We sell spraying equipment to rice growers, co-operatives and spraying contractors through local dealers. They ask for a small multirotor spraying drone that one person can take to the paddy and run alone.

1. A ten-litre tank, with a working load of 9.5 kg of liquid.
2. No more than 25 kg at take-off with that load.
3. No more than 3 kW in a fully loaded hover, at least 8 minutes in the air, and thrust for seconds of at least twice the loaded weight.
4. It flies on two of the packs our customers own: 22.2 V, 16 Ah, 200 x 65 x 88 mm and 2.1 kg each, with QS10 plugs, working together at 44.4 V.
5. At least 2 L/min at 2.5 bar over a 3 m swath, through the ISO 8169 spray tips that growers use already. No drips when shut off. The spray line must stand 3.5 bar.
6. Ready to fly, no more than 2.3 m across the propellers. For transport, it must go into a space of 750 x 750 mm, 800 mm high. One person changes between the two without tools.
7. Filling from a can and changing batteries need no tools.
8. It works in rain, mud and pesticide, and is hosed down daily.
9. A dealer can change a propeller blade or a damaged arm with hand tools in half an hour.
10. We expect to sell 200 a year. Works cost should stay under 4,000 US dollars without batteries, and all tooling under 30,000.
11. We have a general machine shop with saws, sheet-metal work, a router, 3D printing, welding and an assembly bench. Outside firms supply castings, extrusions, forgings, plastic and rubber mouldings, composites, circuit boards, coatings, motors and hydraulic or spray fittings.

## Design

**What 25 kg asks of the rotors**

At 25 kg each of four rotors carries 61 N, and twice the weight is 123 N each. I design the structure for 150 N at any propeller hub. For a hard landing I take 3 g, which is 191 N on each of four legs at 26.0 kg.

Within 2.3 m, six rotors would have less disc area than four, and they add two motors, controllers and arms, at roughly 1.1 kg a drive. Neither the mass limit nor the cost aim leaves room for that. I choose four, but losing one motor brings the craft down, so the flight controller must keep it inside a mapped field, clear of people by a distance still to be worked out.

With 762 mm propellers and motors 648 mm from the centre, the span is 2 x 648 + 762 = 2,058 mm. Neighbouring shafts stand 916 mm apart, so the tips clear by 154 mm.

I estimate 64 N a rotor at 2,500 rpm for 2.3 N m, and 140 N at 3,800 rpm for 5.2 N m. A 100 rpm/V outrunner gives 0.095 N m per ampere: 3.3 N m continuously at 35 A, and 6 N m at 63 A. It drives the propeller directly, so there is no gearbox to seal. Its shaft runs in two 6901 bearings.

**Where the heavy things go**

The tank sits on the craft's vertical axis, so its emptying does not shift the balance fore and aft. A 352 mm bowl holds about 6.9 litres in its straight part and 4.7 in its round bottom: ten litres and an air space.

Batteries on the roof would cover the electronics hatch and stand under the compass. I put them on the tank instead, 50 mm ahead of centre, against the nozzles, pump and filler at the tail. A folded 5052 tray carries packs and tank together and hangs from the four legs. On landing this weight goes straight down the legs; in flight it hangs through them from the bottom plate. The packs lift over a low front lip and are held by two straps. The filler leans out 45 degrees from under the body.

The centre body is two 3 mm phenolic laminate plates, 42 mm apart, with thin ASA walls. A moulded shell would need a large tool; the router needs none. The plates also insulate the power board.

**Arms that fold down**

Folding the arms sideways fails here. Neighbouring hinge pins are 375 mm apart and each motor is 383 mm from its pin, so one motor would land on the next hinge. I fold them down. The pins are 504 mm above the ground and the farthest nozzle part reaches about 458 mm from its pin, so it clears the ground. Folded, with the blades turned up, the craft takes about 640 x 640 x 710 mm.

Each pin lies under the tube. Thrust then pulls on the pin and presses the joint's upper faces together: 150 N x 383 mm over a 47 mm lever is 1.2 kN. A knurled M10 screw on top draws the joint shut by its cone. Disc springs press two phenolic washers on the lug with 2.2 kN; at a friction of 0.25 and mean radii of 6.2 mm on the ear and 5.1 mm on the pin's narrower step, the two faces give 6.2 N m. The arm's own moment is about 5 N m, so an unlocked arm stays where it is put. Wet washers may hold less, and below 0.20 the arm drops on someone's hand; a wet test must set the spring load.

The arm tubes are 31.75 x 1.2 mm 6061-T6. Where the inner tube leaves its outer clamp, 150 N x 456 mm on a section modulus of 848 mm³ gives 81 MPa. The rivets cross the tube at its neutral axis for this bending. Carbon tube of the same section in arms, legs and skids would save 0.42 litres x 1.15 kg/L = 0.48 kg. The cost aim has kept me on aluminium.

The legs are 17.5 mm tube, splayed 16.5 degrees. In the 3 g landing, 191 N at 135 mm gives 110 MPa at the socket's mouth, even before the braces help.

**Blades, tank and metalwork at 200 a year**

Each propeller has two folding blades, so I need 800 of each hand a year. That carries two injection moulds, whereas laying up 1,600 carbon blades would load every craft with hand work. In PA6-GF30 the sections must be thick: the root is 34 x 7 mm around a bronze bush. A 95 g blade with its centre of mass 173 mm from the shaft pulls 2.6 kN at 3,800 rpm, or 17 MPa beside the bush.

The tank is rotationally moulded HDPE, which suits a closed vessel in this quantity. Its shrinkage varies, so the eight tray screws stand in slots that point to its axis. Neck and sump are turned from HDPE and welded in.

Hinges, clamps and motor mounts are milled from 6061. Casting tools for so many shapes would eat the tooling budget after blades and tank. Tubes are sawn and cross-drilled in jigs. Anodising protects most of the aluminium; the braces are painted.

**Liquid and current**

I buy the pump, flow meter, valves and tips. Two 110-03 tips give 1.1 L/min each at 2.5 bar. They hang on the rear motor mounts, 998 mm apart, with both fans across the line of flight. Diaphragm valves at the nozzles stop drips. At 3.5 bar the turned acetal stem sees 1.4 MPa in its thinnest wall (0.35 x 13.5 / 3.3).

The packs are in series through a 175 A fuse, and a power board feeds the arms, each through a 60 A fuse of its own, which carries the arm's peak of 61 A for seconds. By their rating the packs give 480 A in bursts, and a dead short can draw more. At 480 A an arm's leads, with 3.3 mm² of copper, heat by some 130 K a second, and the 175 A fuse can stand that for longer than they do; at eight times its rating, the arm's fuse melts in a fraction of a second. Whether it also breaks a dead short safely at 50.4 V is still to be tested. A partial fault of 120 A heats the leads by 8 K a second, but may take the fuse up to a minute, which is too long for them: its curve must still be matched to the leads on the bench. Each motor controller lies shut in its mount and sheds heat through the cover. Power and signal leads run inside the arms. They pass some 28 mm above the hinge pin, so folding takes 28 x π/2 = 44 mm of cable; the outer tube stores 65 mm. The hoses run outside, where they can be replaced.

**Building and repairing it**

Each arm is wired, closed and tried on the bench. The four are then laid in their lower clamps and plugged in, and the top plate is bolted down, with a screw through it into each arm's tube to clock it. Hatch and mast follow, then legs, pump, tank, braces, skids, nozzles and packs, and last the propellers.

Two M5 and two M4 screws free the hub's strap; the blades then lift off, and are replaced in balanced pairs. For an outer arm, the dealer unplugs it under the hatch, pulls the slit cable bung out of the tube's root, takes out the hinge pin and draws the loom through. A rear arm's hose comes off too. An inner arm is changed whole: the dealer unplugs it, takes out its clocking screw from above, slackens its four clamp bolts and draws the tube out. A dowel in the lower clamp would hold the tube until the top plate came off.

**Check against the brief**

1. Tank and load: ten litres met, with about 11.6 litres inside. The tray and legs are laid out for 9.5 kg, but within 25 kg the craft can take only 8.5: missed until it is lighter.
2. Take-off mass: missed. My budget was 15.3 kg with batteries, but my estimate of the pieces is 16.0 kg. Cables and hoses add about 0.5 kg (power leads 0.32, signal leads and sheaths 0.10, hoses 0.08), so it is 26.0 kg with the full load. The fill must stop just short of 8.5 kg. Carbon tube would bring the full load to about 25.5 kg. It must come, insulated from the aluminium and with its riveted and clamped ends tested, and the plates and milled parts must lose at least another 0.6 kg, plus whatever the radio cut-off and bolted arm fuses add. Where they can spare it has still to be worked out; a finished craft must then be weighed.
3. Power: missed with the full load. At 25 kg four rotors at 581 W, with 80% efficient drives, take 2.9 kW, and 3.0 with pump and electronics. At 26.0 kg this grows by (26/25)^1.5 to about 3.15 kW. Only a craft brought down to 25 kg can meet the need, and there is no margin; to be tested. Time: 80% of 710 Wh at 3.15 kW is 11 minutes; to be tested. Thrust: 560 N against 255 N is 2.2 times; to be tested.
4. Packs: voltage and plugs met, at 2 x 22.2 = 44.4 V and with QS10 plugs. At the size given they fit, but the tray leaves only 1.6 mm of play along the packs and 1.6 across the pair. Customers' packs, new and used, must be measured, and the tray's flanges set further out if they need it.
5. Spray: 2.2 L/min by the tips' rating. Flow, swath, drips and the line at 3.5 bar are to be tested.
6. Size: met, 2.06 m open against 2.3, and about 640 x 640 x 710 mm folded against 750 x 750 x 800. The locks work by hand.
7. Filling and batteries: met; cap, straps and plugs need no tools.
8. Rain, chemicals and hosing: to be tested. The body has seals, and drains through its floor grommets.
9. Repairs: the half hour is to be tested for blades and for outer arms, whose bung is awkward to reach through the hatch. An inner arm takes at most 16 screws: seven in the hatch, one that clocks the tube, four clamp bolts, and two each for propeller and nozzle. At half a minute out and half a minute in, that is 16 minutes, which leaves 14 for plugs, hose and ties; to be timed. If a short has blown the arm's fuse as well, the half hour is missed, for the fuse is soldered in under the flight controller's deck. It must give way to a bolted fuse within reach of the hatch.
10. Works cost and tooling: not costed, and carbon tube adds to the first. Routed plates and only two kinds of large moulding serve them. Both sums must be drawn up from quotes, against 4,000 and 30,000 dollars, before any tool is ordered.
11. Making: the shop's kinds of work and the outside firms cover the pieces. Its milling hours for 200 craft a year have still to be worked out.

One weak spot can't stay. Pulling a battery plug is the only isolation, and the plugs lie between the front rotors, so a safe way up to the craft is missed: a separate radio cut-off, which a lost link can't trip, must hold the motors still while anyone is there. Its radio, its latch and the way it silences all four motor controllers have still to be worked out.

The weak spot I accept is that only friction holds the folded blades.

The blades' strength stays open. The 17 MPa is a mean; the peak at the bush's edge, with fatigue and creep in moist nylon, must be worked out, and the root made stronger if it is too high. Moist nylon blades then need a long spin test before anyone stands near them.

**Too heavy, and live between the rotors**

The lighter frame, the radio cut-off and the bolted arm fuses are not in the model that follows yet. All three hold up its release.

design.py (build123d, millimetres) builds the pieces and their assembly, and ends with product, the parts list, where each made piece names the folder of its shop programs. Part 1 of 4:

FILE: design.py
"""Ten-litre crop-spraying quadcopter: x to the tail, z up, the skids on z = 0."""
import math

from build123d import *


# ---- Layout
ARM_Z = 532
ARM_ANGLES = (-45, 45, 135, 225)  # rotors 1 and 3 turn clockwise, 2 and 4 anticlockwise
PROP_ANGLES = (4, -36, -33, 5)
MOTOR_R = 648
FOLD_R = 274
PROP_R = 381
LEAD_IN = 0.5
SQUEEZED = 0.8  # flat rubber seals are drawn as cut, and sit in a gap of this share of their thickness
CLEAR = {3: 3.4, 4: 4.5, 5: 5.5, 6: 6.6}
CORE = {3: 2.5, 4: 3.3, 5: 4.2, 6: 5.0}

BODY_W, BODY_CUT, BODY_CORNER = 320, 46, 8
PLATE_T, BODY_GAP = 3, 42
FLOOR_Z = ARM_Z - BODY_GAP / 2
BELLY_Z = FLOOR_Z - PLATE_T
ROOF_Z = FLOOR_Z + BODY_GAP
PANEL_AT, PANEL_L, PANEL_T = 155, 222.4, 2  # the panels end at the outer clamps
TAB_AT, TAB_W, TAB_SLOT = 65, 20, (22, 2.5)
OPENING_D, HATCH_D, HATCH_T, HATCH_SEAL_T = 138, 174, 3, 3
STOP_D, HATCH_STOP = 6, 2  # the hatch is screwed down on these spacers, and squeezes its foam by a third
HATCH_Z = ROOF_Z + PLATE_T + HATCH_STOP
SPACER_D, SPACER_THREAD, SPACER_DRILL = 7, 9, 12
HATCH_SCREW_R, RIM_SPACER_R = 78, 146
HATCH_ANGLES = (22.5, 67.5, 118, 180, -118, -67.5, -22.5)  # the hatch carries the compass, and fits one way only
CLAMP_RS, CLAMP_W, CLAMP_T, CLAMP_GAP, CLAMP_BOLT_Y = (106, 188), 60, 8, 0.6, 23
CLOCK_HOLE = 3.1  # an M3 screw through the top plate clocks each tube, so that its motor stands upright, and comes out to let the tube slide from its clamps

ARM_D, ARM_WALL, ARM_ROOT_R = 31.75, 1.2, 95
SOCKET_D, SOCKET_W, SOCKET_BORE = 37, 35, 31.95
HINGE_H, HINGE_BLOCK, HINGE_WAY_D = 38, 16, 21.5
SHEATH_D, SHEATH_RS = 12, (FOLD_R - 90, FOLD_R + 70)  # a polyurethane tube carries the cables through the fold, and is stiff enough to push them back
LINER_HOLE, LINER_GROOVE, LINER_LIP = 18, 4, 1.5  # a grommet in each socket's floor centres the sheath, and keeps water out of the tubes; an XT60 plug passes its hole
SLIT = 0.4  # lets liners and bungs onto a loom that has its plugs; shuts when they are pressed in
RIVET_HOLE, RIVET_L = 4.1, 8  # two blind rivets swell to fill their holes, and clock each tube while its glue sets
HINGE_IN_L, HINGE_IN_FLOOR, HINGE_IN_RIVET = 49, 21, 35
HINGE_OUT_L, HINGE_OUT_FLOOR, HINGE_OUT_RIVET = 34, LINER_GROOVE, 24
PIVOT_SET, PIVOT_D, PIVOT_STEP_D = 9, 8, 12  # the pin lies PIVOT_SET inboard of the joint face and under the block
PIVOT_Z = -HINGE_H / 2 - PIVOT_SET
EAR_Z, EAR_SLOT, EAR_SLOT_DEPTH, EAR_SLOT_TOP = -44, 18.3, 18, -15.5
LUG_W, LUG_H, LUG_R = 16, 16.4, 8
LINING = (16, PIVOT_D + 0.2, 1)  # friction washer on each side of the lug
STACK_D, STACK_T, STACK_FREE, STACK_H = 16, 2.7, 6.1, 5.7  # disc springs press the linings with 2.2 kN: 7 N m of friction, against the arm's own 5
PIN_WASHER = (18, 6.4, 1.6)  # ISO 7093
HEAD_GROOVE_W, HEAD_GROOVE_DEPTH, HEAD_GROOVE_TOP = 13, 3, PIVOT_Z + 10  # takes the head's flats, and keeps the pin from turning
PIN_HEAD_D, PIN_HEAD_H, PIN_FLATS, PIN_FLOAT = 17, 3, HEAD_GROOVE_W - 0.1, 1  # the head stands PIN_FLOAT off its groove's floor, so that the pin follows the linings' wear
CHEEK_Y = LUG_W / 2 + LINING[2]
EAR_SLOT_Y = EAR_SLOT / 2 - CHEEK_Y  # the lug is pressed against the ear on -y
TONGUE_L, TONGUE_W, TONGUE_T, TONGUE_GAP = 18, 18, 11, 1.2
TONGUE_Z = HINGE_H / 2 + TONGUE_GAP
LOCK_X, LOCK_D, LOCK_PITCH, LOCK_TURNS, BRAKE_Z = -9, 10, 1.5, 4, 28.5
CONE_D, CONE_DEPTH, CONE_ANGLE, LOCK_DRAW = 8, 4, 60, 0.2  # the seat lies LOCK_DRAW inboard of the screw, so that the cone draws the fold shut
CONE_SLOPE = math.tan(math.radians(CONE_ANGLE / 2))
KNOB_D, KNOB_H, KNOB_NECK = 22, 9, 15

# ---- Motor mount, about the motor's axis on the arm's axis
MOUNT_X, MOUNT_W, MOUNT_H, MOUNT_CORNER = (-25, 55), 52, 38, 3
MOUNT_MOUTH, MOUNT_FLOOR, MOUNT_RIVET, MOUNT_WAY_D = -56, -22, -41, 29.4
BAY_X, BAY_W, BAY_CORNER, MOUNT_ROOF = (-19.5, 50), 47, 11, 4
COVER_T, COVER_THREAD, COVER_DRILL = 1.52, 8, 10
COVER_HOLES = [(x, y) for x in (MOUNT_X[0] + 3.8, MOUNT_X[1] - 4.2) for y in (-22.2, 22.2)]
COVER_SEAL_T, COVER_STOP, WEEP_D, WEEP_XS = 1.5, 1, 2, (-17, 47.5)  # the cover is screwed down on four bosses, and squeezes its foam by a third
PHASE_X, PHASE_PLUG, PHASE_CORNER, PHASE_PITCH, PHASE_SEAL = 32, (21, 8.2, 18), 3, 6.5, 1.8  # keyed three-pole plug between motor and controller
STEM_SCREW_Z = (-7, 7)
FEED_D, LEAD_D, PHASE_D, MAIN_D = 4.2, 3, 3.6, 7.8  # 12 AWG, sheathed signal lead, 14 AWG and 6 AWG
BUNG_T, FEED_Y, FEED_Z, LEAD_Z = 4, 5, 6, 9.5
BUNG_X, ROOT_BUNG_R = MOUNT_FLOOR - BUNG_T, ARM_ROOT_R + 2
WAVE_R, WAVE_PITCH, WAVES = 372, 28, 7  # the cables snake in the outer tube: 65 of slack, of which the fold takes 45
ESC_X, ESC_SIZE, ESC_CORNER, ESC_T, ESC_POST = 15.25, (67, 44.5), 10, 1.6, 3
ESC_HOLES = [(x, y) for x in (-27.5, 27.5) for y in (16, -16)]
ESC_FEED_PADS, ESC_SIGNAL = [(18.5, 16.8), (18.5, -16.8)], (9.8, -20.6)  # far from the tube, so that the controller comes out on its leads
ESC_PHASE_PADS = [(PHASE_X - ESC_X, n * PHASE_PITCH) for n in (-1, 0, 1)]
ESC_Z = -MOUNT_H / 2 + ESC_POST
STANDOFF_D, STANDOFF_HOLE, BROACH_L = 5.6, 4.2, 1.5
HEAT_PAD, HEAT_PAD_X = (19, 42, 4), 2.5

# ---- Motor, from the mount's top face: frameless 8318 outrunner, 36 slots, 40 magnets, 100 rpm a volt
MOTOR_D, MOTOR_H = 91, 41
BASE_D, BASE_RIM_T, BASE_HUB_D, BASE_HUB_T, MOTOR_PCD = 80, 3, 48, 6, 40
BASE_WINDOWS = (25.5, 36.5, 6, 7)  # inner and outer radius, count, spoke
PILOT_D, PILOT_H, POST_D, POST_SHOULDER_D, POST_TOP, LIP_D = 28, 2, 30, 33, 32.5, 21
BEARING_ID, BEARING_OD, BEARING_W, BEARING_SPLIT = 12, 24, 6, 15.8  # ISO 15 size 6901
BEARING_ZS, PILOT_SEAT = (0.5 - PILOT_H, 25), PILOT_H + 0.3  # neither bearing nor pilot reaches the seat's floor
PRELOAD_H, PRELOAD_FREE, PRELOAD_T = 2, 2.6, 0.3  # the wave spring between the outer rings: fitted height, free height and strip
SLEEVE_L = BEARING_ZS[1] - BEARING_ZS[0] - BEARING_W
STATOR_D, STATOR_Z, STATOR_H, SLOTS, MAGNETS = 83, 12, 18, 36, 40
RING_ID, RING_Z, RING_TOP = 88, 9, 37
BELL_UNDER, BELL_RIM, BELL_BOSS_D, BELL_SEAT_D = 34, 40, 15.5, 38
BELL_WINDOWS = (21, 40, 6, 7)
SHAFT_HEAD_D, SHAFT_HEAD_Z, SHAFT_NOSE_D, SHAFT_NOSE_Z, SHAFT_END = 14.5, 38, 8, 46, -0.8
BOND_GAP = 0.02  # on the diameter, for retaining compound

BLADE_Z, BLADE_PIVOT = 65, 25
ROOT_W, ROOT_T, ROOT_L, ROOT_DRAFT = 34, 7, 21, 1  # a blade pulls 2.6 kN at 3,800 rpm: 17 MPa beside its bush
GATE_FLAT = 1  # a flat on the root's round end sinks the gate's vestige, so that it passes the hub's post
BUSH = (12, 10, ROOT_T)
BLADE_WASHER = (24, 10.2, 0.5)
DISC_D, DISC_BORE, DISC_T, DISC_FREE, SPRING_GAP = 20, 10.2, 0.5, 1.15, 1.9  # two DIN 2093 springs in series press each blade with 150 N
HUB_D, HUB_W, HUB_BAR_T, HUB_SCREW_Y, STRAP_T = 32, 24, 8, 11, 3.04
PEG_D, PEG_THREAD, PEG_DRILL = BUSH[1] - 0.04, 9.5, 12
HUB_GAP = ROOT_T + 2 * BLADE_WASHER[2] + SPRING_GAP
HUB_BAR_TOP = BLADE_Z - ROOT_T / 2 - BLADE_WASHER[2]
STRAP_TOP = HUB_BAR_TOP + HUB_GAP + STRAP_T
HUB_FOOT_D, HUB_POST_W = HUB_D - 1, 2 * BLADE_PIVOT - ROOT_W - 0.4
BLADE_ROWS = [  # from the pivot: station, chord, thickness, angle, camber in percent. Thick and flat enough to twist less than a degree in moist nylon
    (18, 29, 6, 0, 0), (36, 38, 6.6, 7, 1), (54, 47, 6.6, 15, 2), (75, 59, 6.6, 20, 3), (105, 68, 6.5, 20, 3), (145, 70, 6, 18, 3),
    (195, 64, 5.2, 15, 3), (245, 55, 4.3, 13, 3), (295, 45, 3.3, 11, 3), (331, 34, 2.5, 10, 3), (PROP_R - BLADE_PIVOT, 20, 1.9, 9, 3)]
BLADE_EDGE = 0.8
RAMP_START, RAMP_ROW, RAMP_T = ROOT_L - 1, BLADE_ROWS[2], 1.5  # the root runs out into the aerofoil without a step

# ---- Landing gear
LEG_X, TRACK_Y, SKID_Z, SPLAY = 130, 248, 15, 16.5
LEG_D, LEG_WALL, LEG_BORE = 17.462, 1.2, 17.62
SKID_D, SKID_WALL, SKID_BORE, SKID_L = 15.875, 1.2, 16.05, 616
SLEEVE_D, FOAM_L = 30, 162
BARREL_D, BARREL_W = 26, 24
TEE_L, TEE_CORNER, TEE_FLOOR, TEE_SHOULDER, TEE_TOP, TEE_BOLT = 28, 8, 11, 14, 38, 26
LEG_L = 494
LEG_RUN = (BELLY_Z - SKID_Z) / math.cos(math.radians(SPLAY))
LEG_TOP_Y = TRACK_Y - LEG_RUN * math.sin(math.radians(SPLAY))
FOOT_L, FOOT_CORNER, FOOT_SHOULDER, FOOT_END, FOOT_BOLT, FOOT_SCREWS = 42, 4, 11, 38, 26, (14, 32)
FOOT_FLOOR, FOOT_THREAD, FOOT_DRILL = LEG_RUN - TEE_FLOOR - LEG_L, 8.5, 11
COLLAR_H, COLLAR_EAR_W, COLLAR_BOLT, COLLAR_END = 14, 15, 25, 31
BRACE_Z, BRACE_D, BRACE_WALL, BRACE_FLAT, BRACE_END = 136, 12.7, 1.2, 20, 8
HANG_Z = 374


def leg_station(z):
    """How far up the leg a collar stands whose bolt is at height z."""
    return (z - SKID_Z + COLLAR_BOLT * math.sin(math.radians(SPLAY))) / math.cos(math.radians(SPLAY))


def collar_bolt_y(z):
    return TRACK_Y - leg_station(z) * math.sin(math.radians(SPLAY)) - COLLAR_BOLT * math.cos(math.radians(SPLAY))


LEG_BOLTS = (LEG_RUN - FOOT_BOLT, leg_station(HANG_Z), leg_station(BRACE_Z))
BRACE_L = 2 * (collar_bolt_y(BRACE_Z) + BRACE_END)

# ---- Tank, tray and batteries
TANK_D, TANK_TOP, TANK_BOTTOM, TANK_WALL = 352, 359, 192, 3
BOWL_R, BOWL_LOW, KNUCKLE_R, TANK_EDGE_R = 212, 188, 30, 10
STRAP_XS, STRAP_W, STRAP_WEB = (-105, 5), 25, 1.5
GUTTER_R, GUTTER_DEPTH = 50, 5  # two gutters stiffen the top, pass the straps, and drain at both ends
RAIL_Y, RAIL_W, RAIL_SCREWS = collar_bolt_y(HANG_Z), 20, (-72, -36, 36, 72)
INSERT_D, INSERT_L, INSERT_HOLE = 6, 8, 10
TANK_SLOT_L = 9  # the tray's slots point to the tank's axis: they centre it, and each takes 2 either way of its shrinkage
TRAY_T, TRAY_BEND_R, TRAY_X, TRAY_W, TRAY_WEB_X = 3.42, 4, (-144, 44), 156, -75
TRAY_EAR_X, TRAY_EAR_END = LEG_X - COLLAR_EAR_W / 2, 15
PACK, PACK_X, PAD_SIZE = (200, 65, 88), -50, (190, 30, 3)
PACK_Z, PACK_PLAY = TANK_TOP + TRAY_T + PAD_SIZE[2], 0.8
RAIL_FLANGE, PACK_STOP, PACK_LIP, PACK_GUIDE, GUIDE_X = (220, 22), (110, 26), (110, 16), (32, 22), -36  # length and height of the tray's flanges
FILLER_AT, FILLER_LEAN = (140, 0, 372), 45  # the neck leans out from under the body
HUMP_X, HUMP_W, HUMP_TOP, HUMP_CORNER, HUMP_DRAFT, HUMP_BLEND = (90, 164), 108, 406, 25, 5, 6  # carries the neck's seat
FILLER_HOLE, NECK_D, NECK_BORE, NECK_H, NECK_PITCH, NECK_THREAD = 66, 72, 60, 55, 4, 17
CAP_D, CAP_H, CAP_TOP_T, CAP_SEAL_T, CAP_SEAL_ID, CAP_FLUTES, VENT_D = 82, 24, 4, 2, 56, 12, 8
CAP_Z = NECK_H + SQUEEZED * CAP_SEAL_T + CAP_TOP_T - CAP_H
FILLER = Pos(FILLER_AT) * Rot(0, FILLER_LEAN, 0)
SUMP_HOLE, SUMP_D, SUMP_H, SUMP_PORT_Z, SUMP_FACE = 25, 44, 26, -9.5, 20.5
OUTLET_ANGLE, SENSOR_ANGLE, PORT_D = 60, 130, 10  # ports M10 x 1
STRAINER_D, DRAIN_D = 14, 24  # the strainer's collar, and M24 x 1.5

# ---- Spray line
PUMP_AT, PUMP_FEET, PUMP_FOOT_H, PUMP_DROP, PUMP_PORT = (82, -55), (36, 64), 15, 35, 14  # behind the batteries
METER_AT, SPLIT_AT = (PUMP_AT[0] + PUMP_PORT, 42), (150, 42)
METER_FEET, SPLIT_FEET, FOOT_T, PLUG_WAY_D = [(-13, -13), (13, 13)], [(-12, -14), (-12, 14)], 5, 9  # a signal plug passes PLUG_WAY_D
STEM_SET, STEM_TOP, STEM_NECK_D, STEM_D, STEM_STEP, STEM_END, STEM_PORT_Z, STEM_FACE = 3, 15, 16, 22, -22, -49, -31, 8.5
STEM_X = MOUNT_X[1] + STEM_SET
STEM_RING, RING_SEAT_D, RING_SEAT_H = (PORT_D, 1.5), 13.5, 1.2  # O-ring over the nozzle body's stud, squeezed by a fifth
VALVE_L, VALVE_BRANCH_Z, VALVE_TILT, NOZZLE_THREAD = 44, -7, 20, 18
NOZZLE_CAP_D, NOZZLE_CAP_H, NOZZLE_CAP_LIP, TIP_FLANGE, TIP_SEAL_T = 24, 16, 2.5, (15, 2), 1.5  # ISO 8169 tip, 15 flange
HOSE_D, SUCTION_D, HOSE_SIDE, TIE_RS = 8, 12, 115, (350, 450, 540)  # the hose lies this many degrees round from the arm's top

# ---- Mast and electronics
MAST_D, MAST_WALL, MAST_L, MAST_BORE = 11.112, 1.2, 124, 11.3  # the antenna's plug passes down it
MAST_FOOT_D, MAST_FOOT_T, MAST_BOSS_D, MAST_BOSS_H, MAST_PCD, MAST_FLOOR = 37, 5, 19, 18, 28, 3
MAST_ANGLES, DOG_D, DOG_L = (0, 130, -130), 2, 1.2  # the foot fits one way, and a dog point in the mast's wall clocks foot and head
PUCK_D, PUCK_H, HEAD_H, HEAD_SOCKET, DISH_T = 52, 14, 20, 12, 2
PUCK_SCREW_R, PUCK_ANGLES = 20, (-60, 60)
HEAD_Z = HATCH_Z + HATCH_T + MAST_FLOOR + MAST_L - HEAD_SOCKET
PDB_W, PDB_T, PDB_LIFT, PDB_POSTS = 104, 2, 4, (32, 88)
PDB_MAIN_PADS, PDB_MAIN_HOLE, PDB_OUT_R, PDB_PUMP_Y, PDB_SIGNAL_Y = [(-43, 16), (-43, -16)], 5.6, 43, -45, 45
PDB_PIN_R, PDB_PUMP_PIN_Y, XT60_PITCH, XT30_PITCH = PDB_OUT_R - 7, PDB_PUMP_Y + 7, 7.2, 5
ARM_FUSE, ARM_FUSE_R = (11, 6, 5), 26  # one inboard of each arm's socket, under the deck
DECK_SIZE, DECK_CUT, DECK_LIFT, DECK_T, DAMPER = (66, 98), (12, 26), 12, 2, (16, 12, 2)
DECK_Z = FLOOR_Z + PDB_LIFT + PDB_T + DECK_LIFT
PILOT_SIZE, PLUG_XS = (58, 39, 13), (-20, -12, -4, 4, 12, 20)
PILOT_Z = DECK_Z + DECK_T + DAMPER[2]
INLET_X, INLET_Y, INLET_HOLE, INLET_SCREWS, INLET_POLES = -138, 32, (17.4, 36.4), 46, 18  # QS10 panel socket
FUSE_X, FUSE_HOLDER, FUSE_STUDS, FUSE_FEET, FUSE_STRIP, EYE_T, EYE_W, EYE_L = -62, (17, 46, 16), 30, 12, 0.8, 1.2, 11, 20  # MIDI
GROMMET_Y, GROMMET_HOLE = 128, 12  # the two grommets in the floor are also the body's drains
AERIAL_AT, LAMP_AT, RECEIVER_AT = (-106, -144), (144, -36), (-45, -128)


# ---- Shared features
def polar(r, angle):
    return r * math.cos(math.radians(angle)), r * math.sin(math.radians(angle))


def ring_of(r, count, start=0):
    return [polar(r, start + 360 * k / count) for k in range(count)]


def grid_of(dx, dy, at=(0, 0)):
    return [(at[0] + i * dx / 2, at[1] + j * dy / 2) for i in (-1, 1) for j in (-1, 1)]


def turned_by(point, angle):
    return tuple(Vector(*point).rotate(Axis.Z, angle))[:2]


def facing(at, way):
    """The place at a point whose z points along way."""
    return Plane(at, z_dir=way).location


def half_section(points):
    """A sketch to revolve about Z, through (radius, z)."""
    with BuildSketch(Plane.XZ) as sketch:
        Polygon(*points, align=None)
    return sketch.sketch


def turned(points):
    with BuildPart() as part:
        revolve(half_section(points), Axis.Z)
    return part.part


def tapped(d, thread, drilled):
    """A blind tapped hole, down from the origin."""
    r = CORE[d] / 2
    return turned([(0, 0), (d / 2, 0), (d / 2, -thread), (r, -thread), (r, -drilled), (0, -drilled - 0.6 * r)])


def tube_seat(d, depth):
    """A flat-bottomed bore with its lead-in, down from the origin."""
    return turned([(0, 0), (d / 2 + LEAD_IN, 0), (d / 2, -LEAD_IN), (d / 2, -depth), (0, -depth)])


def barrel(d, width, across="x"):
    """A round with two flats, on which a cross bolt and its nut bear."""
    with BuildSketch() as sketch:
        Circle(d / 2)
        Rectangle(width, d + 1, rotation=0 if across == "x" else 90, mode=Mode.INTERSECT)
    return sketch.sketch


def windows(inner, outer, count, spoke):
    """Cooling windows between straight spokes, the first centred on +x."""
    with BuildSketch() as sketch:
        Circle(outer)
        Circle(inner, mode=Mode.SUBTRACT)
        with PolarLocations(outer / 2, count, 180 / count):
            Rectangle(outer + 2, spoke, mode=Mode.SUBTRACT)
        fillet(sketch.vertices(), 3.5)
    return sketch.sketch


def ring(outside, bore, length):
    with BuildPart() as part:
        with BuildSketch():
            Circle(outside / 2)
            Circle(bore / 2, mode=Mode.SUBTRACT)
        extrude(amount=length)
    return part.part


def drilled_tube(d, wall, length, holes=()):
    """A tube along Z, with cross holes (z, size, "x" or "y")."""
    with BuildPart() as part:
        add(ring(d, d - 2 * wall, length))
        for z, size, along in holes:
            with Locations((0, 0, z)):
                Cylinder(size / 2, 2 * d, rotation=(0, 90, 0) if along == "x" else (90, 0, 0), mode=Mode.SUBTRACT)
    return part.part


def slab(length, width, height, corner):
    with BuildPart() as part:
        with BuildSketch():
            RectangleRounded(length, width, corner)
        extrude(amount=height)
    return part.part


UP, DOWN = (Align.CENTER, Align.CENTER, Align.MIN), (Align.CENTER, Align.CENTER, Align.MAX)

# ---- Centre body
CLAMP_HOLES = [turned_by((r, side * CLAMP_BOLT_Y), a) for a in ARM_ANGLES for r in CLAMP_RS for side in (-1, 1)]
HATCH_HOLES = [polar(HATCH_SCREW_R, a) for a in HATCH_ANGLES]
RIM_HOLES = ring_of(RIM_SPACER_R, 4)
TAB_PLACES = [(*turned_by((side * TAB_AT, PANEL_AT), a), a) for a in (0, 90, 180, 270) for side in (-1, 1)]
FOOT_HOLES = [p for at in grid_of(2 * LEG_X, 2 * LEG_TOP_Y) for p in grid_of(*FOOT_SCREWS, at)]
PDB_HOLES = grid_of(*PDB_POSTS)
PUMP_HOLES = grid_of(PUMP_FEET[1], PUMP_FEET[0], (PUMP_AT[0], PUMP_AT[1] + 16))
FITTING_HOLES = [(at[0] + x, at[1] + y) for at, feet in ((METER_AT, METER_FEET), (SPLIT_AT, SPLIT_FEET)) for x, y in feet]
INLET_HOLES = [(INLET_X, y + side * INLET_SCREWS / 2) for y in (-INLET_Y, INLET_Y) for side in (-1, 1)]
FUSE_HOLES = [(FUSE_X, side * FUSE_FEET / 2) for side in (-1, 1)]
GROMMETS = [(0, -GROMMET_Y), (0, GROMMET_Y)]
BELLY_HOLES = {CLEAR[3]: FOOT_HOLES + PDB_HOLES + INLET_HOLES + FUSE_HOLES, PLUG_WAY_D: [METER_AT], 6.4: PUMP_HOLES + FITTING_HOLES, 6.5: [AERIAL_AT], GROMMET_HOLE: GROMMETS + [LAMP_AT]}


def plate_face():
    """What the two centre plates share: outline, bolt holes and the side panels' slots."""
    with BuildSketch() as sketch:
        Rectangle(BODY_W, BODY_W)
        chamfer(sketch.vertices(), BODY_CUT)
        fillet(sketch.vertices(), BODY_CORNER)
        with Locations(*CLAMP_HOLES):
            Circle(CLEAR[4] / 2, mode=Mode.SUBTRACT)
        with Locations(*HATCH_HOLES, *RIM_HOLES):
            Circle(CLEAR[3] / 2, mode=Mode.SUBTRACT)
        with Locations(*[Location((x, y, 0), (0, 0, a)) for x, y, a in TAB_PLACES]):
            SlotOverall(*TAB_SLOT, mode=Mode.SUBTRACT)
    return sketch.sketch


def make_bottom_plate():
    with BuildPart() as part:
        with BuildSketch():
            add(plate_face())
            for d, places in BELLY_HOLES.items():
                with Locations(*places):
                    Circle(d / 2, mode=Mode.SUBTRACT)
            with Locations((INLET_X, -INLET_Y), (INLET_X, INLET_Y)):
                RectangleRounded(*INLET_HOLE, 3.5, mode=Mode.SUBTRACT)
        extrude(amount=PLATE_T)
    return part.part


def make_top_plate():
    with BuildPart() as part:
        with BuildSketch():
            add(plate_face())
            Circle(OPENING_D / 2, mode=Mode.SUBTRACT)
            with Locations(*[polar(CLAMP_RS[0], a) for a in ARM_ANGLES]):
                Circle(CLEAR[3] / 2, mode=Mode.SUBTRACT)
        extrude(amount=PLATE_T)
    return part.part


def make_side_panel():
    with BuildPart() as part:
        with BuildSketch():
            Rectangle(PANEL_L, BODY_GAP - 0.1)
            with GridLocations(2 * TAB_AT, 0, 2, 1):
                Rectangle(TAB_W, BODY_GAP + 2 * PLATE_T - 0.4)
        extrude(amount=PANEL_T)
    return part.part


MAST_HOLES = [polar(MAST_PCD / 2, a) for a in MAST_ANGLES]


def make_hatch():
    with BuildPart() as part:
        Cylinder(HATCH_D / 2, HATCH_T, align=UP)
        with Locations(*HATCH_HOLES, *MAST_HOLES):
            Hole(CLEAR[3] / 2)
        Hole(PLUG_WAY_D / 2)
    return part.part


def make_hatch_seal():
    with BuildPart() as part:
        add(ring(HATCH_D, OPENING_D, HATCH_SEAL_T))
        with Locations(*HATCH_HOLES):
            Hole(STOP_D / 2)
    return part.part


def make_spacer():
    with BuildPart() as part:
        Cylinder(SPACER_D / 2, BODY_GAP, align=UP)
        chamfer(part.edges().filter_by(GeomType.CIRCLE), 0.3)
        with Locations(Pos(0, 0, BODY_GAP), Rot(180, 0, 0)):
            add(tapped(3, SPACER_THREAD, SPACER_DRILL), mode=Mode.SUBTRACT)
    return part.part


def make_root_clamp():
    """Half a clamp, its tube along Z; the plate lies on +y."""
    with BuildPart() as part:
        with BuildSketch():
            with Locations((0, CLAMP_GAP / 2)):
                Rectangle(CLAMP_W, (BODY_GAP - CLAMP_GAP) / 2, align=(Align.CENTER, Align.MIN))
            Circle(ARM_D / 2, mode=Mode.SUBTRACT)
        extrude(amount=CLAMP_T / 2, both=True)
        with Locations(*[facing((side * CLAMP_BOLT_Y, BODY_GAP / 2, 0), (0, 1, 0)) for side in (-1, 1)]):
            Hole(CLEAR[4] / 2)
        with Locations(facing((0, BODY_GAP / 2, 0), (0, 1, 0))):
            Hole(1.5)  # M3 for the clocking screw
    return part.part


# ---- Arms
INNER_TUBE_L = FOLD_R - HINGE_IN_FLOOR - ARM_ROOT_R
OUTER_TUBE_L = MOTOR_R + MOUNT_FLOOR - FOLD_R - HINGE_OUT_FLOOR
INNER_TUBE_HOLES = [(INNER_TUBE_L - HINGE_IN_RIVET + HINGE_IN_FLOOR, RIVET_HOLE, "y"), (CLAMP_RS[0] - ARM_ROOT_R, CLOCK_HOLE, "x")]
OUTER_TUBE_HOLES = [(HINGE_OUT_RIVET - HINGE_OUT_FLOOR, RIVET_HOLE, "y"), (OUTER_TUBE_L + MOUNT_RIVET - MOUNT_FLOOR, RIVET_HOLE, "y")]


def make_inner_tube():
    return drilled_tube(ARM_D, ARM_WALL, INNER_TUBE_L, INNER_TUBE_HOLES)


def make_outer_tube():
    return drilled_tube(ARM_D, ARM_WALL, OUTER_TUBE_L, OUTER_TUBE_HOLES)


LOCK_SEAT_R = CONE_D / 2 + LOCK_DRAW


def inner_hinge_face():
    """The block and its ears, seen along the arm."""
    with BuildSketch() as sketch:
        Polygon((-SOCKET_W / 2, EAR_Z), (SOCKET_W / 2, EAR_Z), (SOCKET_W / 2, HINGE_H / 2), (-SOCKET_W / 2, HINGE_H / 2), align=None)
        fillet(sketch.vertices().group_by(Axis.Y)[-1], 9)
        fillet(sketch.vertices().group_by(Axis.Y)[0], 2)
    return sketch.sketch


def make_inner_hinge():
    """The arm runs along X, the joint face is x = 0."""
    with BuildPart() as part:
        extrude(Plane.YZ * inner_hinge_face(), -HINGE_IN_FLOOR)
        extrude(Plane.YZ * barrel(SOCKET_D, SOCKET_W), -HINGE_IN_L)
        with Locations(facing((-HINGE_IN_L, 0, 0), (-1, 0, 0))):
            add(tube_seat(SOCKET_BORE, HINGE_IN_L - HINGE_IN_FLOOR), mode=Mode.SUBTRACT)
            Hole(LINER_HOLE / 2)
        with Locations(facing((0, 0, 0), (1, 0, 0))):
            add(tube_seat(HINGE_WAY_D, HINGE_IN_FLOOR - LINER_GROOVE), mode=Mode.SUBTRACT)
        with BuildSketch(Plane.YZ):
            with Locations((EAR_SLOT_Y, EAR_SLOT_TOP)):
                RectangleRounded(EAR_SLOT, 40, 3.5, align=(Align.CENTER, Align.MAX))
        extrude(amount=-EAR_SLOT_DEPTH, mode=Mode.SUBTRACT)
        with BuildSketch(Plane.XZ.offset(-SOCKET_W / 2)):
            with Locations((-PIVOT_SET, HEAD_GROOVE_TOP)):
                RectangleRounded(HEAD_GROOVE_W, 40, 3.5, align=(Align.CENTER, Align.MAX))
        extrude(amount=HEAD_GROOVE_DEPTH, mode=Mode.SUBTRACT)
        with Locations((LOCK_X - LOCK_DRAW, 0, HINGE_H / 2)):
            add(turned([(0, 0), (LOCK_SEAT_R, 0), (0, -LOCK_SEAT_R / CONE_SLOPE)]), mode=Mode.SUBTRACT)
        with Locations(facing((-PIVOT_SET, 0, PIVOT_Z), (0, 1, 0))):
            Hole(PIVOT_D / 2)
            Cylinder(PIVOT_STEP_D / 2, SOCKET_W, align=UP, mode=Mode.SUBTRACT)
        with Locations(facing((-HINGE_IN_RIVET, 0, 0), (0, 1, 0))):
            Hole(RIVET_HOLE / 2)
    return part.part


def outer_hinge_face():
    """The block, rising to the tongue's root, seen along the arm."""
    top = TONGUE_Z + TONGUE_T
    with BuildSketch() as sketch:
        Polygon((-SOCKET_W / 2, -HINGE_H / 2), (SOCKET_W / 2, -HINGE_H / 2), (SOCKET_W / 2, 11), (TONGUE_W / 2, top), (-TONGUE_W / 2, top), (-SOCKET_W / 2, 11), align=None)
    return sketch.sketch


def make_outer_hinge():
    """The tongue reaches over the inner hinge and carries the lock screw; the lug turns on the pin."""
    with BuildPart() as part:
        extrude(Plane.YZ * outer_hinge_face(), HINGE_BLOCK)
        extrude(Plane.YZ * barrel(SOCKET_D, SOCKET_W), HINGE_OUT_L)
        with BuildSketch(Plane.XZ) as lug:
            with Locations((-PIVOT_SET - LUG_H / 2, PIVOT_Z)):
                Rectangle(PIVOT_SET + LUG_H / 2 + HINGE_BLOCK, LUG_H, align=(Align.MIN, Align.CENTER))
            fillet(lug.vertices().group_by(Axis.X)[0], LUG_R)
            with Locations((0, -HINGE_H / 2)):
                Rectangle(HINGE_BLOCK, 2, align=(Align.MIN, Align.MAX))
        extrude(amount=LUG_W / 2, both=True)
        with BuildSketch(Plane.XY.offset(TONGUE_Z)):
            Rectangle(TONGUE_L, TONGUE_W, align=(Align.MAX, Align.CENTER))
            with Locations((LOCK_X, 0)):
                Circle(LOCK_D / 2, mode=Mode.SUBTRACT)  # M10
        extrude(amount=TONGUE_T)
        with Locations(facing((LOCK_X, TONGUE_W / 2, BRAKE_Z), (0, 1, 0))):
            Hole(1.5, TONGUE_W / 2)  # M3 for the brake screw
        with Locations(facing((HINGE_OUT_L, 0, 0), (1, 0, 0))):
            add(tube_seat(SOCKET_BORE, HINGE_OUT_L - HINGE_OUT_FLOOR), mode=Mode.SUBTRACT)
            Hole(LINER_HOLE / 2)
        with Locations(facing((-PIVOT_SET, 0, PIVOT_Z), (0, 1, 0))):
            Hole(PIVOT_D / 2)
        with Locations(facing((HINGE_OUT_RIVET, 0, 0), (0, 1, 0))):
            Hole(RIVET_HOLE / 2)
    return part.part


PIN_R, PIN_STEP_R, PIN_THREAD_D, PIN_THREAD = PIVOT_D / 2 - 0.02, PIVOT_STEP_D / 2 - 0.02, 6, 11
PIN_STEP_L, PIN_GRIP = SOCKET_W / 2 - HEAD_GROOVE_DEPTH + PIN_FLOAT - CHEEK_Y, CHEEK_Y + SOCKET_W / 2 + STACK_H - 0.6
PIN_TOP = PIN_STEP_L + PIN_HEAD_H
PIN_PROFILE = [(0, PIN_TOP), (PIN_HEAD_D / 2 - 0.5, PIN_TOP), (PIN_HEAD_D / 2, PIN_TOP - 0.5), (PIN_HEAD_D / 2, PIN_STEP_L), (PIN_STEP_R, PIN_STEP_L),
               (PIN_STEP_R, 0), (PIN_R, 0), (PIN_R, -PIN_GRIP + 0.4), (PIN_R - 0.4, -PIN_GRIP), (2.3, -PIN_GRIP), (2.3, -PIN_GRIP - 1.6),
               (PIN_THREAD_D / 2, -PIN_GRIP - 1.6), (PIN_THREAD_D / 2, -PIN_GRIP - PIN_THREAD + 0.7), (2.3, -PIN_GRIP - PIN_THREAD), (0, -PIN_GRIP - PIN_THREAD)]


def make_hinge_pin():
    """Its step slides in one ear and presses the lug's linings against the other; M6 end, and a head whose two flats lie in the ear's groove."""
    with BuildPart() as part:
        revolve(half_section(PIN_PROFILE), Axis.Z)
        with Locations((0, 0, PIN_TOP)):
            with GridLocations(PIN_FLATS + PIN_HEAD_D, 0, 2, 1):
                Box(PIN_HEAD_D, PIN_HEAD_D, PIN_HEAD_H, align=DOWN, mode=Mode.SUBTRACT)
    return part.part


KNOB_TOP, THREAD_START, THREAD_END, RELIEF_R = KNOB_NECK + KNOB_H, (LOCK_D - CONE_D) / 2 / CONE_SLOPE, KNOB_NECK - 2.5, 3.9
KNOB_PROFILE = [(0, KNOB_TOP), (KNOB_D / 2 - 1.5, KNOB_TOP), (KNOB_D / 2, KNOB_TOP - 1.5), (KNOB_D / 2, KNOB_NECK + 1), (KNOB_D / 2 - 1, KNOB_NECK), (RELIEF_R, KNOB_NECK), (RELIEF_R, THREAD_END),
                (LOCK_D / 2, THREAD_END), (LOCK_D / 2, THREAD_START), (CONE_D / 2 - CONE_DEPTH * CONE_SLOPE, -CONE_DEPTH), (0, -CONE_DEPTH)]


def make_lock_screw():
    """Knurled M10 screw in the tongue; its cone bears on one flank of the inner hinge's seat."""
    with BuildPart() as part:
        revolve(half_section(KNOB_PROFILE), Axis.Z)
    return part.part


def make_fold_liner():
    """Bought split grommet; a lip on each side of the socket's floor holds it while the sheath slides through."""
    r, top = LINER_HOLE / 2, LINER_GROOVE + LINER_LIP
    with BuildPart() as part:
        revolve(half_section([(SHEATH_D / 2, -LINER_LIP), (r + 0.5, -LINER_LIP), (r + LINER_LIP, -0.5), (r + LINER_LIP, 0), (r, 0), (r, LINER_GROOVE),
                              (r + LINER_LIP, LINER_GROOVE), (r + LINER_LIP, LINER_GROOVE + 0.5), (r + 0.5, top), (SHEATH_D / 2, top)]), Axis.Z)
        Box(SLIT, LINER_HOLE, 3 * top, align=(Align.CENTER, Align.MIN, Align.CENTER), mode=Mode.SUBTRACT)
    return part.part


MOTOR_HOLES = ring_of(MOTOR_PCD / 2, 4, 45)


def mount_face():
    with BuildSketch() as sketch:
        with Locations((sum(MOUNT_X) / 2, 0)):
            RectangleRounded(MOUNT_X[1] - MOUNT_X[0], MOUNT_W, MOUNT_CORNER)
    return sketch.sketch


def bay_face():
    with BuildSketch() as sketch:
        with Locations((sum(BAY_X) / 2, 0)):
            RectangleRounded(BAY_X[1] - BAY_X[0], BAY_W, BAY_CORNER)
    return sketch.sketch


def phase_face(grow=0):
    """The section of the motor's plug, grown by so much a side."""
    with BuildSketch() as sketch:
        RectangleRounded(PHASE_PLUG[1] + 2 * grow, PHASE_PLUG[0] + 2 * grow, PHASE_CORNER + grow)
    return sketch.sketch


def make_motor_mount():
    """A box for the controller, open below, with the motor on its roof and a socket for the tube."""
    with BuildPart() as part:
        extrude(Plane.XY.offset(MOUNT_H / 2) * mount_face(), COVER_STOP - MOUNT_H)
        with Locations(*[(x, y, -MOUNT_H / 2) for x, y in COVER_HOLES]):
            Cylinder(STANDOFF_D / 2, COVER_STOP, align=UP)
        extrude(Plane.YZ.offset(MOUNT_X[0]) * barrel(SOCKET_D, SOCKET_W), MOUNT_MOUTH - MOUNT_X[0])
        extrude(Plane.XY.offset(-MOUNT_H / 2) * bay_face(), MOUNT_H - MOUNT_ROOF, mode=Mode.SUBTRACT)
        with Locations(facing((MOUNT_MOUTH, 0, 0), (-1, 0, 0))):
            add(tube_seat(SOCKET_BORE, MOUNT_FLOOR - MOUNT_MOUTH), mode=Mode.SUBTRACT)
            Hole(MOUNT_WAY_D / 2, BAY_X[0] + 2 - MOUNT_MOUTH)
        with Locations((0, 0, MOUNT_H / 2)):
            add(tube_seat(PILOT_D, PILOT_SEAT), mode=Mode.SUBTRACT)
            Hole(LIP_D / 2, MOUNT_ROOF)
            with Locations(*MOTOR_HOLES):
                Hole(CLEAR[4] / 2, MOUNT_ROOF)
        extrude(Pos(PHASE_X, 0, MOUNT_H / 2) * phase_face(PHASE_SEAL), -MOUNT_ROOF, mode=Mode.SUBTRACT)
        with Locations(*[facing((x, y, -MOUNT_H / 2), (0, 0, -1)) for x, y in COVER_HOLES]):
            add(tapped(3, COVER_THREAD, COVER_DRILL), mode=Mode.SUBTRACT)
        with Locations(*[facing((MOUNT_X[1], 0, z), (1, 0, 0)) for z in STEM_SCREW_Z]):
            Hole(1.5, 8)  # M3 for a nozzle stem, or for blanking screws
        with Locations(facing((MOUNT_RIVET, 0, 0), (0, 1, 0))):
            Hole(RIVET_HOLE / 2)
    return part.part


def make_mount_cover():
    """Shuts the mount, carries the controller and sheds its heat; a weep hole at each end drains the bay, open or folded."""
    with BuildPart() as part:
        extrude(mount_face(), COVER_T)
        with Locations(*COVER_HOLES, *[(ESC_X + x, y) for x, y in ESC_HOLES]):
            Hole(CLEAR[3] / 2)
        with Locations(*[(x, 0) for x in WEEP_XS]):
            Hole(WEEP_D / 2)
    return part.part


def make_cover_seal():
    with BuildPart() as part:
        with BuildSketch():
            add(mount_face())
            add(bay_face(), mode=Mode.SUBTRACT)
            with Locations(*COVER_HOLES):
                Circle(STANDOFF_D / 2, mode=Mode.SUBTRACT)
        extrude(amount=COVER_SEAL_T)
    return part.part


def make_phase_grommet():
    """Seals all round the motor's plug in the mount's roof."""
    with BuildPart() as part:
        with BuildSketch():
            add(phase_face(PHASE_SEAL + 0.15))
            add(phase_face(-0.15), mode=Mode.SUBTRACT)
        extrude(amount=MOUNT_ROOF)
    return part.part


def make_cable_bung():
    """Grips the three cables at each end of the arm, so that the fold pulls on no plug or pad, and shuts the tube."""
    with BuildPart() as part:
        with BuildSketch():
            Circle(ARM_D / 2 - ARM_WALL + 0.2)
            for y, z, d in ((-FEED_Y, FEED_Z, FEED_D), (FEED_Y, FEED_Z, FEED_D), (0, LEAD_Z, LEAD_D)):
                with Locations((y, z)):
                    Circle(d / 2, mode=Mode.SUBTRACT)
                    Rectangle(ARM_D, SLIT, math.degrees(math.atan2(z, y)), align=(Align.MIN, Align.CENTER), mode=Mode.SUBTRACT)
        extrude(amount=BUNG_T)
    return part.part


def make_controller_board():
    with BuildPart() as part:
        add(slab(*ESC_SIZE, ESC_T, ESC_CORNER))
        with Locations(*ESC_HOLES):
            Hole(STANDOFF_HOLE / 2)
        for pads, d in ((ESC_FEED_PADS, 3.75), (ESC_PHASE_PADS, 3)):
            with Locations(*pads):
                Hole(d / 2)
    return part.part


def make_heat_pad():
    """Stuck under transistors and shunts, and squeezed between them and the cover."""
    return slab(*HEAT_PAD, 3)


# ---- Motor
BEARING_TOP = BEARING_ZS[1] + BEARING_W
BASE_OUTSIDE = [(PILOT_D / 2 - 0.32, -PILOT_H), (PILOT_D / 2 - 0.02, -PILOT_H + 0.3), (PILOT_D / 2 - 0.02, 0), (BASE_D / 2 - 0.5, 0), (BASE_D / 2, 0.5), (BASE_D / 2, BASE_RIM_T - 0.5),
                (BASE_D / 2 - 0.5, BASE_RIM_T), (BASE_HUB_D / 2, BASE_RIM_T), (BASE_HUB_D / 2, BASE_HUB_T), (POST_SHOULDER_D / 2, BASE_HUB_T), (POST_SHOULDER_D / 2, STATOR_Z),
                (POST_D / 2 - 0.02, STATOR_Z), (POST_D / 2 - 0.02, POST_TOP - 0.5), (POST_D / 2 - 0.52, POST_TOP)]
SEAT_R = (BEARING_OD + BOND_GAP) / 2
BASE_INSIDE = [(SEAT_R + 0.3, -PILOT_H), (SEAT_R, -PILOT_H + 0.3), (SEAT_R, BEARING_TOP), (LIP_D / 2, BEARING_TOP), (LIP_D / 2, POST_TOP)]


def make_motor_base():
    """Flange, stator post and one bore for both bearings, which stop under its lip. The motor's plug takes the place of one window."""
    with BuildPart() as part:
        revolve(half_section(BASE_OUTSIDE + BASE_INSIDE[::-1]), Axis.Z)
        extrude(windows(*BASE_WINDOWS).faces().sort_by(Axis.X)[:-1], BASE_RIM_T, mode=Mode.SUBTRACT)
        extrude(Pos(PHASE_X, 0) * phase_face(0.05), BASE_RIM_T, mode=Mode.SUBTRACT)
        with Locations(*MOTOR_HOLES):
            Hole(2)  # M4
    return part.part


BELL_BORE_R, BELL_SPIGOT_R = (BEARING_ID + BOND_GAP) / 2, RING_ID / 2 - 0.02
BELL_OUTSIDE = [(BELL_BOSS_D / 2, BEARING_TOP), (BELL_BOSS_D / 2, BELL_UNDER), (BELL_SPIGOT_R - 0.5, BELL_UNDER), (BELL_SPIGOT_R, BELL_UNDER + 0.5), (BELL_SPIGOT_R, RING_TOP),
                (MOTOR_D / 2, RING_TOP), (MOTOR_D / 2, BELL_RIM - 1.5), (MOTOR_D / 2 - 1.5, BELL_RIM), (BELL_SEAT_D / 2 + 1, BELL_RIM), (BELL_SEAT_D / 2, MOTOR_H)]
BELL_INSIDE = [(BELL_BORE_R, BEARING_TOP), (BELL_BORE_R, SHAFT_HEAD_Z - 0.3), (BELL_BORE_R + 0.3, SHAFT_HEAD_Z), (SHAFT_HEAD_D / 2 + 0.1, SHAFT_HEAD_Z), (SHAFT_HEAD_D / 2 + 0.1, MOTOR_H)]
HUB_HOLES = [(0, -HUB_SCREW_Y), (0, HUB_SCREW_Y)]


def make_bell():
    """Carries the magnet ring and the propeller; its windows pump air over the windings."""
    with BuildPart() as part:
        revolve(half_section(BELL_OUTSIDE + BELL_INSIDE[::-1]), Axis.Z)
        extrude(windows(*BELL_WINDOWS), MOTOR_H, mode=Mode.SUBTRACT)
        with Locations(*HUB_HOLES):
            Hole(2)  # M4
    return part.part


SHAFT_NOSE_R, SHAFT_THREAD, SHAFT_DRILL = SHAFT_NOSE_D / 2 - 0.02, 11, 14
SHAFT_PROFILE = [(0, SHAFT_END), (BEARING_ID / 2 - 0.5, SHAFT_END), (BEARING_ID / 2, SHAFT_END + 0.5), (BEARING_ID / 2, SHAFT_HEAD_Z), (SHAFT_HEAD_D / 2, SHAFT_HEAD_Z),
                 (SHAFT_HEAD_D / 2, MOTOR_H - 0.3), (SHAFT_NOSE_R, MOTOR_H - 0.3), (SHAFT_NOSE_R, SHAFT_NOSE_Z - 0.5), (SHAFT_NOSE_R - 0.5, SHAFT_NOSE_Z), (0, SHAFT_NOSE_Z)]


def make_motor_shaft():
    """Its head holds the bell down against the thrust; its nose centres the hub."""
    with BuildPart() as part:
        revolve(half_section(SHAFT_PROFILE), Axis.Z)
        with Locations(facing((0, 0, SHAFT_END), (0, 0, -1))):
            add(tapped(5, SHAFT_THREAD, SHAFT_DRILL), mode=Mode.SUBTRACT)
    return part.part


OUTER_SLEEVE, INNER_SLEEVE, SHAFT_WASHER = (BEARING_OD - 0.1, LIP_D, SLEEVE_L - PRELOAD_H), (15, BEARING_ID + 0.1, SLEEVE_L), (15, 5.3, 4)


def make_outer_sleeve():
    """Backs the wave spring, which preloads the lower bearing's floating outer ring."""
    return ring(*OUTER_SLEEVE)


def make_inner_sleeve():
    return ring(*INNER_SLEEVE)


def make_shaft_washer():
    """Clamps the inner rings, and takes the thrust from the shaft's end screw into them."""
    return ring(*SHAFT_WASHER)


def make_stator():
    """Bought, wound and varnished: spoked carrier, yoke, teeth and coils."""
    with BuildPart() as part:
        with BuildSketch():
            Circle(28)
            add(windows(18, 25.5, 6, 3), mode=Mode.SUBTRACT)
            Circle(POST_D / 2, mode=Mode.SUBTRACT)
            with PolarLocations(34, SLOTS):
                Rectangle(13, 2.4)
            with PolarLocations(STATOR_D / 2 - 0.7, SLOTS):
                Rectangle(1.2, 5.6)
        extrude(amount=STATOR_H)
        with Locations((0, 0, STATOR_H / 2)):
            with PolarLocations(34.5, SLOTS):
                Box(10.5, 4.6, STATOR_H + 5)
    return part.part


def make_magnet_ring():
    """Bought with the stator: steel flux ring with its magnets bonded in."""
    with BuildPart() as part:
        add(ring(MOTOR_D, RING_ID, RING_TOP - RING_Z))
        with BuildSketch(Plane.XY.offset(STATOR_Z - RING_Z)):
            with PolarLocations(STATOR_D / 2 + 1.7, MAGNETS):
                Rectangle(2.4, 5.4)
        extrude(amount=STATOR_H)
    return part.part


# ---- Propeller
PIVOTS = [(-BLADE_PIVOT, 0), (BLADE_PIVOT, 0)]


def hub_face():
    with BuildSketch() as sketch:
        SlotCenterToCenter(2 * BLADE_PIVOT, HUB_W)
        Circle(HUB_D / 2)
        fillet([v for v in sketch.vertices() if abs(v.X) < HUB_D / 2 and abs(v.Y) > 1], 7)
    return sketch.sketch

def make_prop_hub():
    """Washers, blades, springs and strap drop over its two pegs. The post between the blades carries the strap and stops them when they are folded."""
    with BuildPart() as part:
        with Locations((0, 0, MOTOR_H)):
            Cylinder(HUB_FOOT_D / 2, HUB_BAR_TOP - MOTOR_H, align=UP)
        extrude(Plane.XY.offset(HUB_BAR_TOP) * hub_face(), -HUB_BAR_T)
        extrude(Plane.XY.offset(HUB_BAR_TOP) * barrel(HUB_FOOT_D, HUB_POST_W), HUB_GAP)
        with Locations(*[(x, y, STRAP_TOP) for x, y in PIVOTS]):
            Cylinder(PEG_D / 2, STRAP_TOP - HUB_BAR_TOP, align=DOWN)
        chamfer(part.edges().group_by(Axis.Z)[-1], LEAD_IN)
        with Locations(*[(x, y, STRAP_TOP) for x, y in PIVOTS]):
            add(tapped(5, PEG_THREAD, PEG_DRILL), mode=Mode.SUBTRACT)
        with Locations(facing((0, 0, MOTOR_H), (0, 0, -1))):
            add(tube_seat(SHAFT_NOSE_D, 1), mode=Mode.SUBTRACT)
        Hole(SHAFT_NOSE_D / 2)
        with Locations(*HUB_HOLES):
            Hole(CLEAR[4] / 2)
    return part.part


def make_hub_strap():
    with BuildPart() as part:
        extrude(hub_face(), STRAP_T)
        with Locations(*HUB_HOLES):
            Hole(CLEAR[4] / 2)
        with Locations(*PIVOTS):
            Hole(BUSH[1] / 2)
    return part.part


def blade_points(row, hand):
    """Upper and lower side of a section, from the leading to the trailing edge, as (y, z). Hand 1 turns anticlockwise."""
    _, chord, thick, angle, camber = row
    sides = []
    for side in (1, -1):
        points = []
        for t in (0, 0.04, 0.12, 0.3, 0.55, 0.8, 1):
            half = BLADE_EDGE / 2 + (thick - BLADE_EDGE) / 2 * 3.39 * t ** 0.6 * (1 - t) ** 1.4
            y = (0.45 - t) * chord
            points.append((hand * y * math.cos(math.radians(angle)), y * math.sin(math.radians(angle)) + chord * camber / 25 * (t * (1 - t) - 0.2) + side * half))
        sides.append(points)
    return sides


def root_face():
    with BuildSketch() as sketch:
        Circle(ROOT_W / 2)
        Rectangle(ROOT_L, ROOT_W, align=(Align.MIN, Align.CENTER))
        with Locations((GATE_FLAT - ROOT_W / 2, 0)):
            Rectangle(2 * GATE_FLAT, ROOT_W, align=(Align.MAX, Align.CENTER), mode=Mode.SUBTRACT)
    return sketch.sketch


def blade_root(hand):
    """The flat root, and a ramp that thins and twists until it lies inside the aerofoil. The ramp's end is sheared, so that its sides keep their draft."""
    station, _, _, angle, _ = RAMP_ROW
    corner, slope = ROOT_W / 2 - RAMP_T / 2 * math.tan(math.radians(ROOT_DRAFT)), hand * math.tan(math.radians(angle))
    side = [(corner, -RAMP_T / 2), (ROOT_W / 2, 0), (corner, RAMP_T / 2)]
    with BuildPart() as part:
        extrude(root_face(), ROOT_T / 2, both=True, taper=ROOT_DRAFT)
        split(bisect_by=Plane.YZ.offset(RAMP_START), keep=Keep.BOTTOM)
        with BuildSketch(Plane.YZ.offset(station)) as end:
            Polygon(*[(way * y, way * (z + y * slope)) for way in (1, -1) for y, z in side], align=None)
        loft([part.faces().sort_by(Axis.X)[-1], end.sketch.face()])
    return part.part


def blade(hand):
    """A twisted, cambered blade along X from its pivot, moulded round its bush."""
    with BuildPart() as part:
        for row in BLADE_ROWS:
            upper, lower = blade_points(row, hand)
            with BuildSketch(Plane.YZ.offset(row[0])):
                with BuildLine():
                    Spline(*upper)
                    Line(upper[-1], lower[-1])
                    Spline(*lower[::-1])
                    Line(lower[0], upper[0])
                make_face()
        loft()
        add(blade_root(hand))
        Hole(BUSH[0] / 2)
    return part.part


def make_ccw_blade():
    return blade(1)


def make_cw_blade():
    with BuildPart() as part:
        add(mirror(blade(1), Plane.XZ, mode=Mode.PRIVATE))
    return part.part


# ---- Landing gear
LEG_HOLES = [(TEE_BOLT - TEE_FLOOR, CLEAR[3], "y"), *[(station - TEE_FLOOR, CLEAR[3], "x") for station in LEG_BOLTS]]
SKID_HOLES = [(SKID_L / 2 + side * LEG_X, CLEAR[3], "y") for side in (-1, 1)]


def make_leg():
    return drilled_tube(LEG_D, LEG_WALL, LEG_L, LEG_HOLES)


def make_skid():
    return drilled_tube(SKID_D, SKID_WALL, SKID_L, SKID_HOLES)


def make_skid_sleeve():
    return ring(SLEEVE_D, SKID_D, FOAM_L)


def make_leg_socket():
    """A wedge under the bottom plate, with a barrel that leans out by the legs' splay."""
    leg = Plane(Rot(SPLAY, 0, 0))
    with BuildPart() as part:
        with BuildSketch():
            RectangleRounded(BARREL_D, FOOT_L, FOOT_CORNER)
        extrude(amount=-FOOT_END)
        split(bisect_by=leg.offset(-FOOT_SHOULDER))
        extrude(leg.offset(-FOOT_SHOULDER) * barrel(BARREL_D, BARREL_W), FOOT_SHOULDER - FOOT_END)
        with Locations(leg.location * facing((0, 0, -FOOT_END), (0, 0, -1))):
            add(tube_seat(LEG_BORE, FOOT_END - FOOT_FLOOR), mode=Mode.SUBTRACT)
        with Locations(leg.location * facing((0, 0, -FOOT_BOLT), (1, 0, 0))):
            Hole(CLEAR[3] / 2)
        with Locations(*grid_of(*FOOT_SCREWS)):
            add(tapped(3, FOOT_THREAD, FOOT_DRILL), mode=Mode.SUBTRACT)
    return part.part


def tee_face():
    with BuildSketch() as sketch:
        Polygon((-BARREL_W / 2, -BARREL_W / 2), (BARREL_W / 2, -BARREL_W / 2), (BARREL_W / 2, TEE_SHOULDER), (-BARREL_W / 2, TEE_SHOULDER), align=None)
        fillet(sketch.vertices().group_by(Axis.Y)[0], TEE_CORNER)
    return sketch.sketch


def make_skid_tee():
    """The skid runs along X, the leg along Z."""
    with BuildPart() as part:
        extrude(Plane.YZ * tee_face(), TEE_L / 2, both=True)
        extrude(Plane.XY.offset(TEE_SHOULDER) * barrel(BARREL_D, BARREL_W, "y"), TEE_TOP - TEE_SHOULDER)
        with Locations((0, 0, TEE_TOP)):
            add(tube_seat(LEG_BORE, TEE_TOP - TEE_FLOOR), mode=Mode.SUBTRACT)
        with Locations(*[facing((side * TEE_L / 2, 0, 0), (side, 0, 0)) for side in (-1, 1)]):
            add(tube_seat(SKID_BORE, TEE_L / 2), mode=Mode.SUBTRACT)
        with Locations(*[facing((0, 0, z), (0, 1, 0)) for z in (0, TEE_BOLT)]):
            Hole(CLEAR[3] / 2)
    return part.part


def collar_face():
    with BuildSketch() as sketch:
        add(barrel(BARREL_D, BARREL_W))
        Rectangle(COLLAR_EAR_W, COLLAR_END, align=(Align.CENTER, Align.MAX))
        fillet([v for v in sketch.vertices() if -BARREL_D / 2 < v.Y < -LEG_D / 2], 3.5)
        fillet(sketch.vertices().group_by(Axis.Y)[0], 2)
    return sketch.sketch


def make_leg_collar():
    """Bolted through the leg; its ear carries the tank's tray or a brace."""
    with BuildPart() as part:
        extrude(collar_face(), COLLAR_H / 2, both=True)
        with Locations(*[facing((0, 0, side * COLLAR_H / 2), (0, 0, side)) for side in (-1, 1)]):
            add(tube_seat(LEG_BORE, COLLAR_H / 2), mode=Mode.SUBTRACT)
        with Locations(facing((0, 0, 0), (1, 0, 0))):
            Hole(CLEAR[3] / 2)
        with Locations(facing((0, -COLLAR_BOLT, 0), (1, 0, 0))):
            Hole(CLEAR[4] / 2)
    return part.part


def make_brace():
    """A tube along Z whose ends are pressed flat and pierced along X."""
    flat_w, blend = math.pi * (BRACE_D - BRACE_WALL) / 2 + BRACE_WALL, 1.2 * BRACE_D
    round_z = BRACE_L / 2 - BRACE_FLAT - blend
    with BuildPart() as part:
        for grow, mode in ((0, Mode.ADD), (-2 * BRACE_WALL + 0.1, Mode.SUBTRACT)):
            with BuildSketch(Plane.XY.offset(round_z)):
                SlotOverall(BRACE_D + grow + 0.02, BRACE_D + grow, rotation=90)
            with BuildSketch(Plane.XY.offset(round_z + blend)):
                SlotOverall(flat_w + grow, 2 * BRACE_WALL + grow, rotation=90)
            loft(mode=mode)
            with BuildSketch():
                SlotOverall(BRACE_D + grow + 0.02, BRACE_D + grow, rotation=90)
            extrude(amount=round_z, mode=mode)
        with BuildSketch(Plane.XY.offset(round_z + blend)):
            SlotOverall(flat_w, 2 * BRACE_WALL, rotation=90)
        extrude(amount=BRACE_FLAT)
        with Locations(facing((0, 0, BRACE_L / 2 - BRACE_END), (1, 0, 0))):
            Hole(CLEAR[4] / 2)
        mirror(about=Plane.XY)
    return part.part


# ---- Tank
INSERT_PLACES = [(x, side * RAIL_Y) for x in RAIL_SCREWS for side in (-1, 1)]


def hump(wall):
    """Stands on z = 0, with the blend at its foot."""
    with BuildPart() as part:
        Box(2 * HUMP_W, 2 * HUMP_W, 1, align=DOWN)
        with BuildSketch():
            RectangleRounded(HUMP_X[1] - HUMP_X[0] - 2 * wall, HUMP_W - 2 * wall, HUMP_CORNER - wall)
        extrude(amount=HUMP_TOP - TANK_TOP, taper=HUMP_DRAFT)
        fillet(part.faces().filter_by(Plane.XY).sort_by(Axis.Z)[1].inner_wires()[0].edges(), HUMP_BLEND + wall)
        fillet(part.edges().group_by(Axis.Z)[-1], TANK_EDGE_R - wall)
        split(bisect_by=Plane.XY)
    return part.part
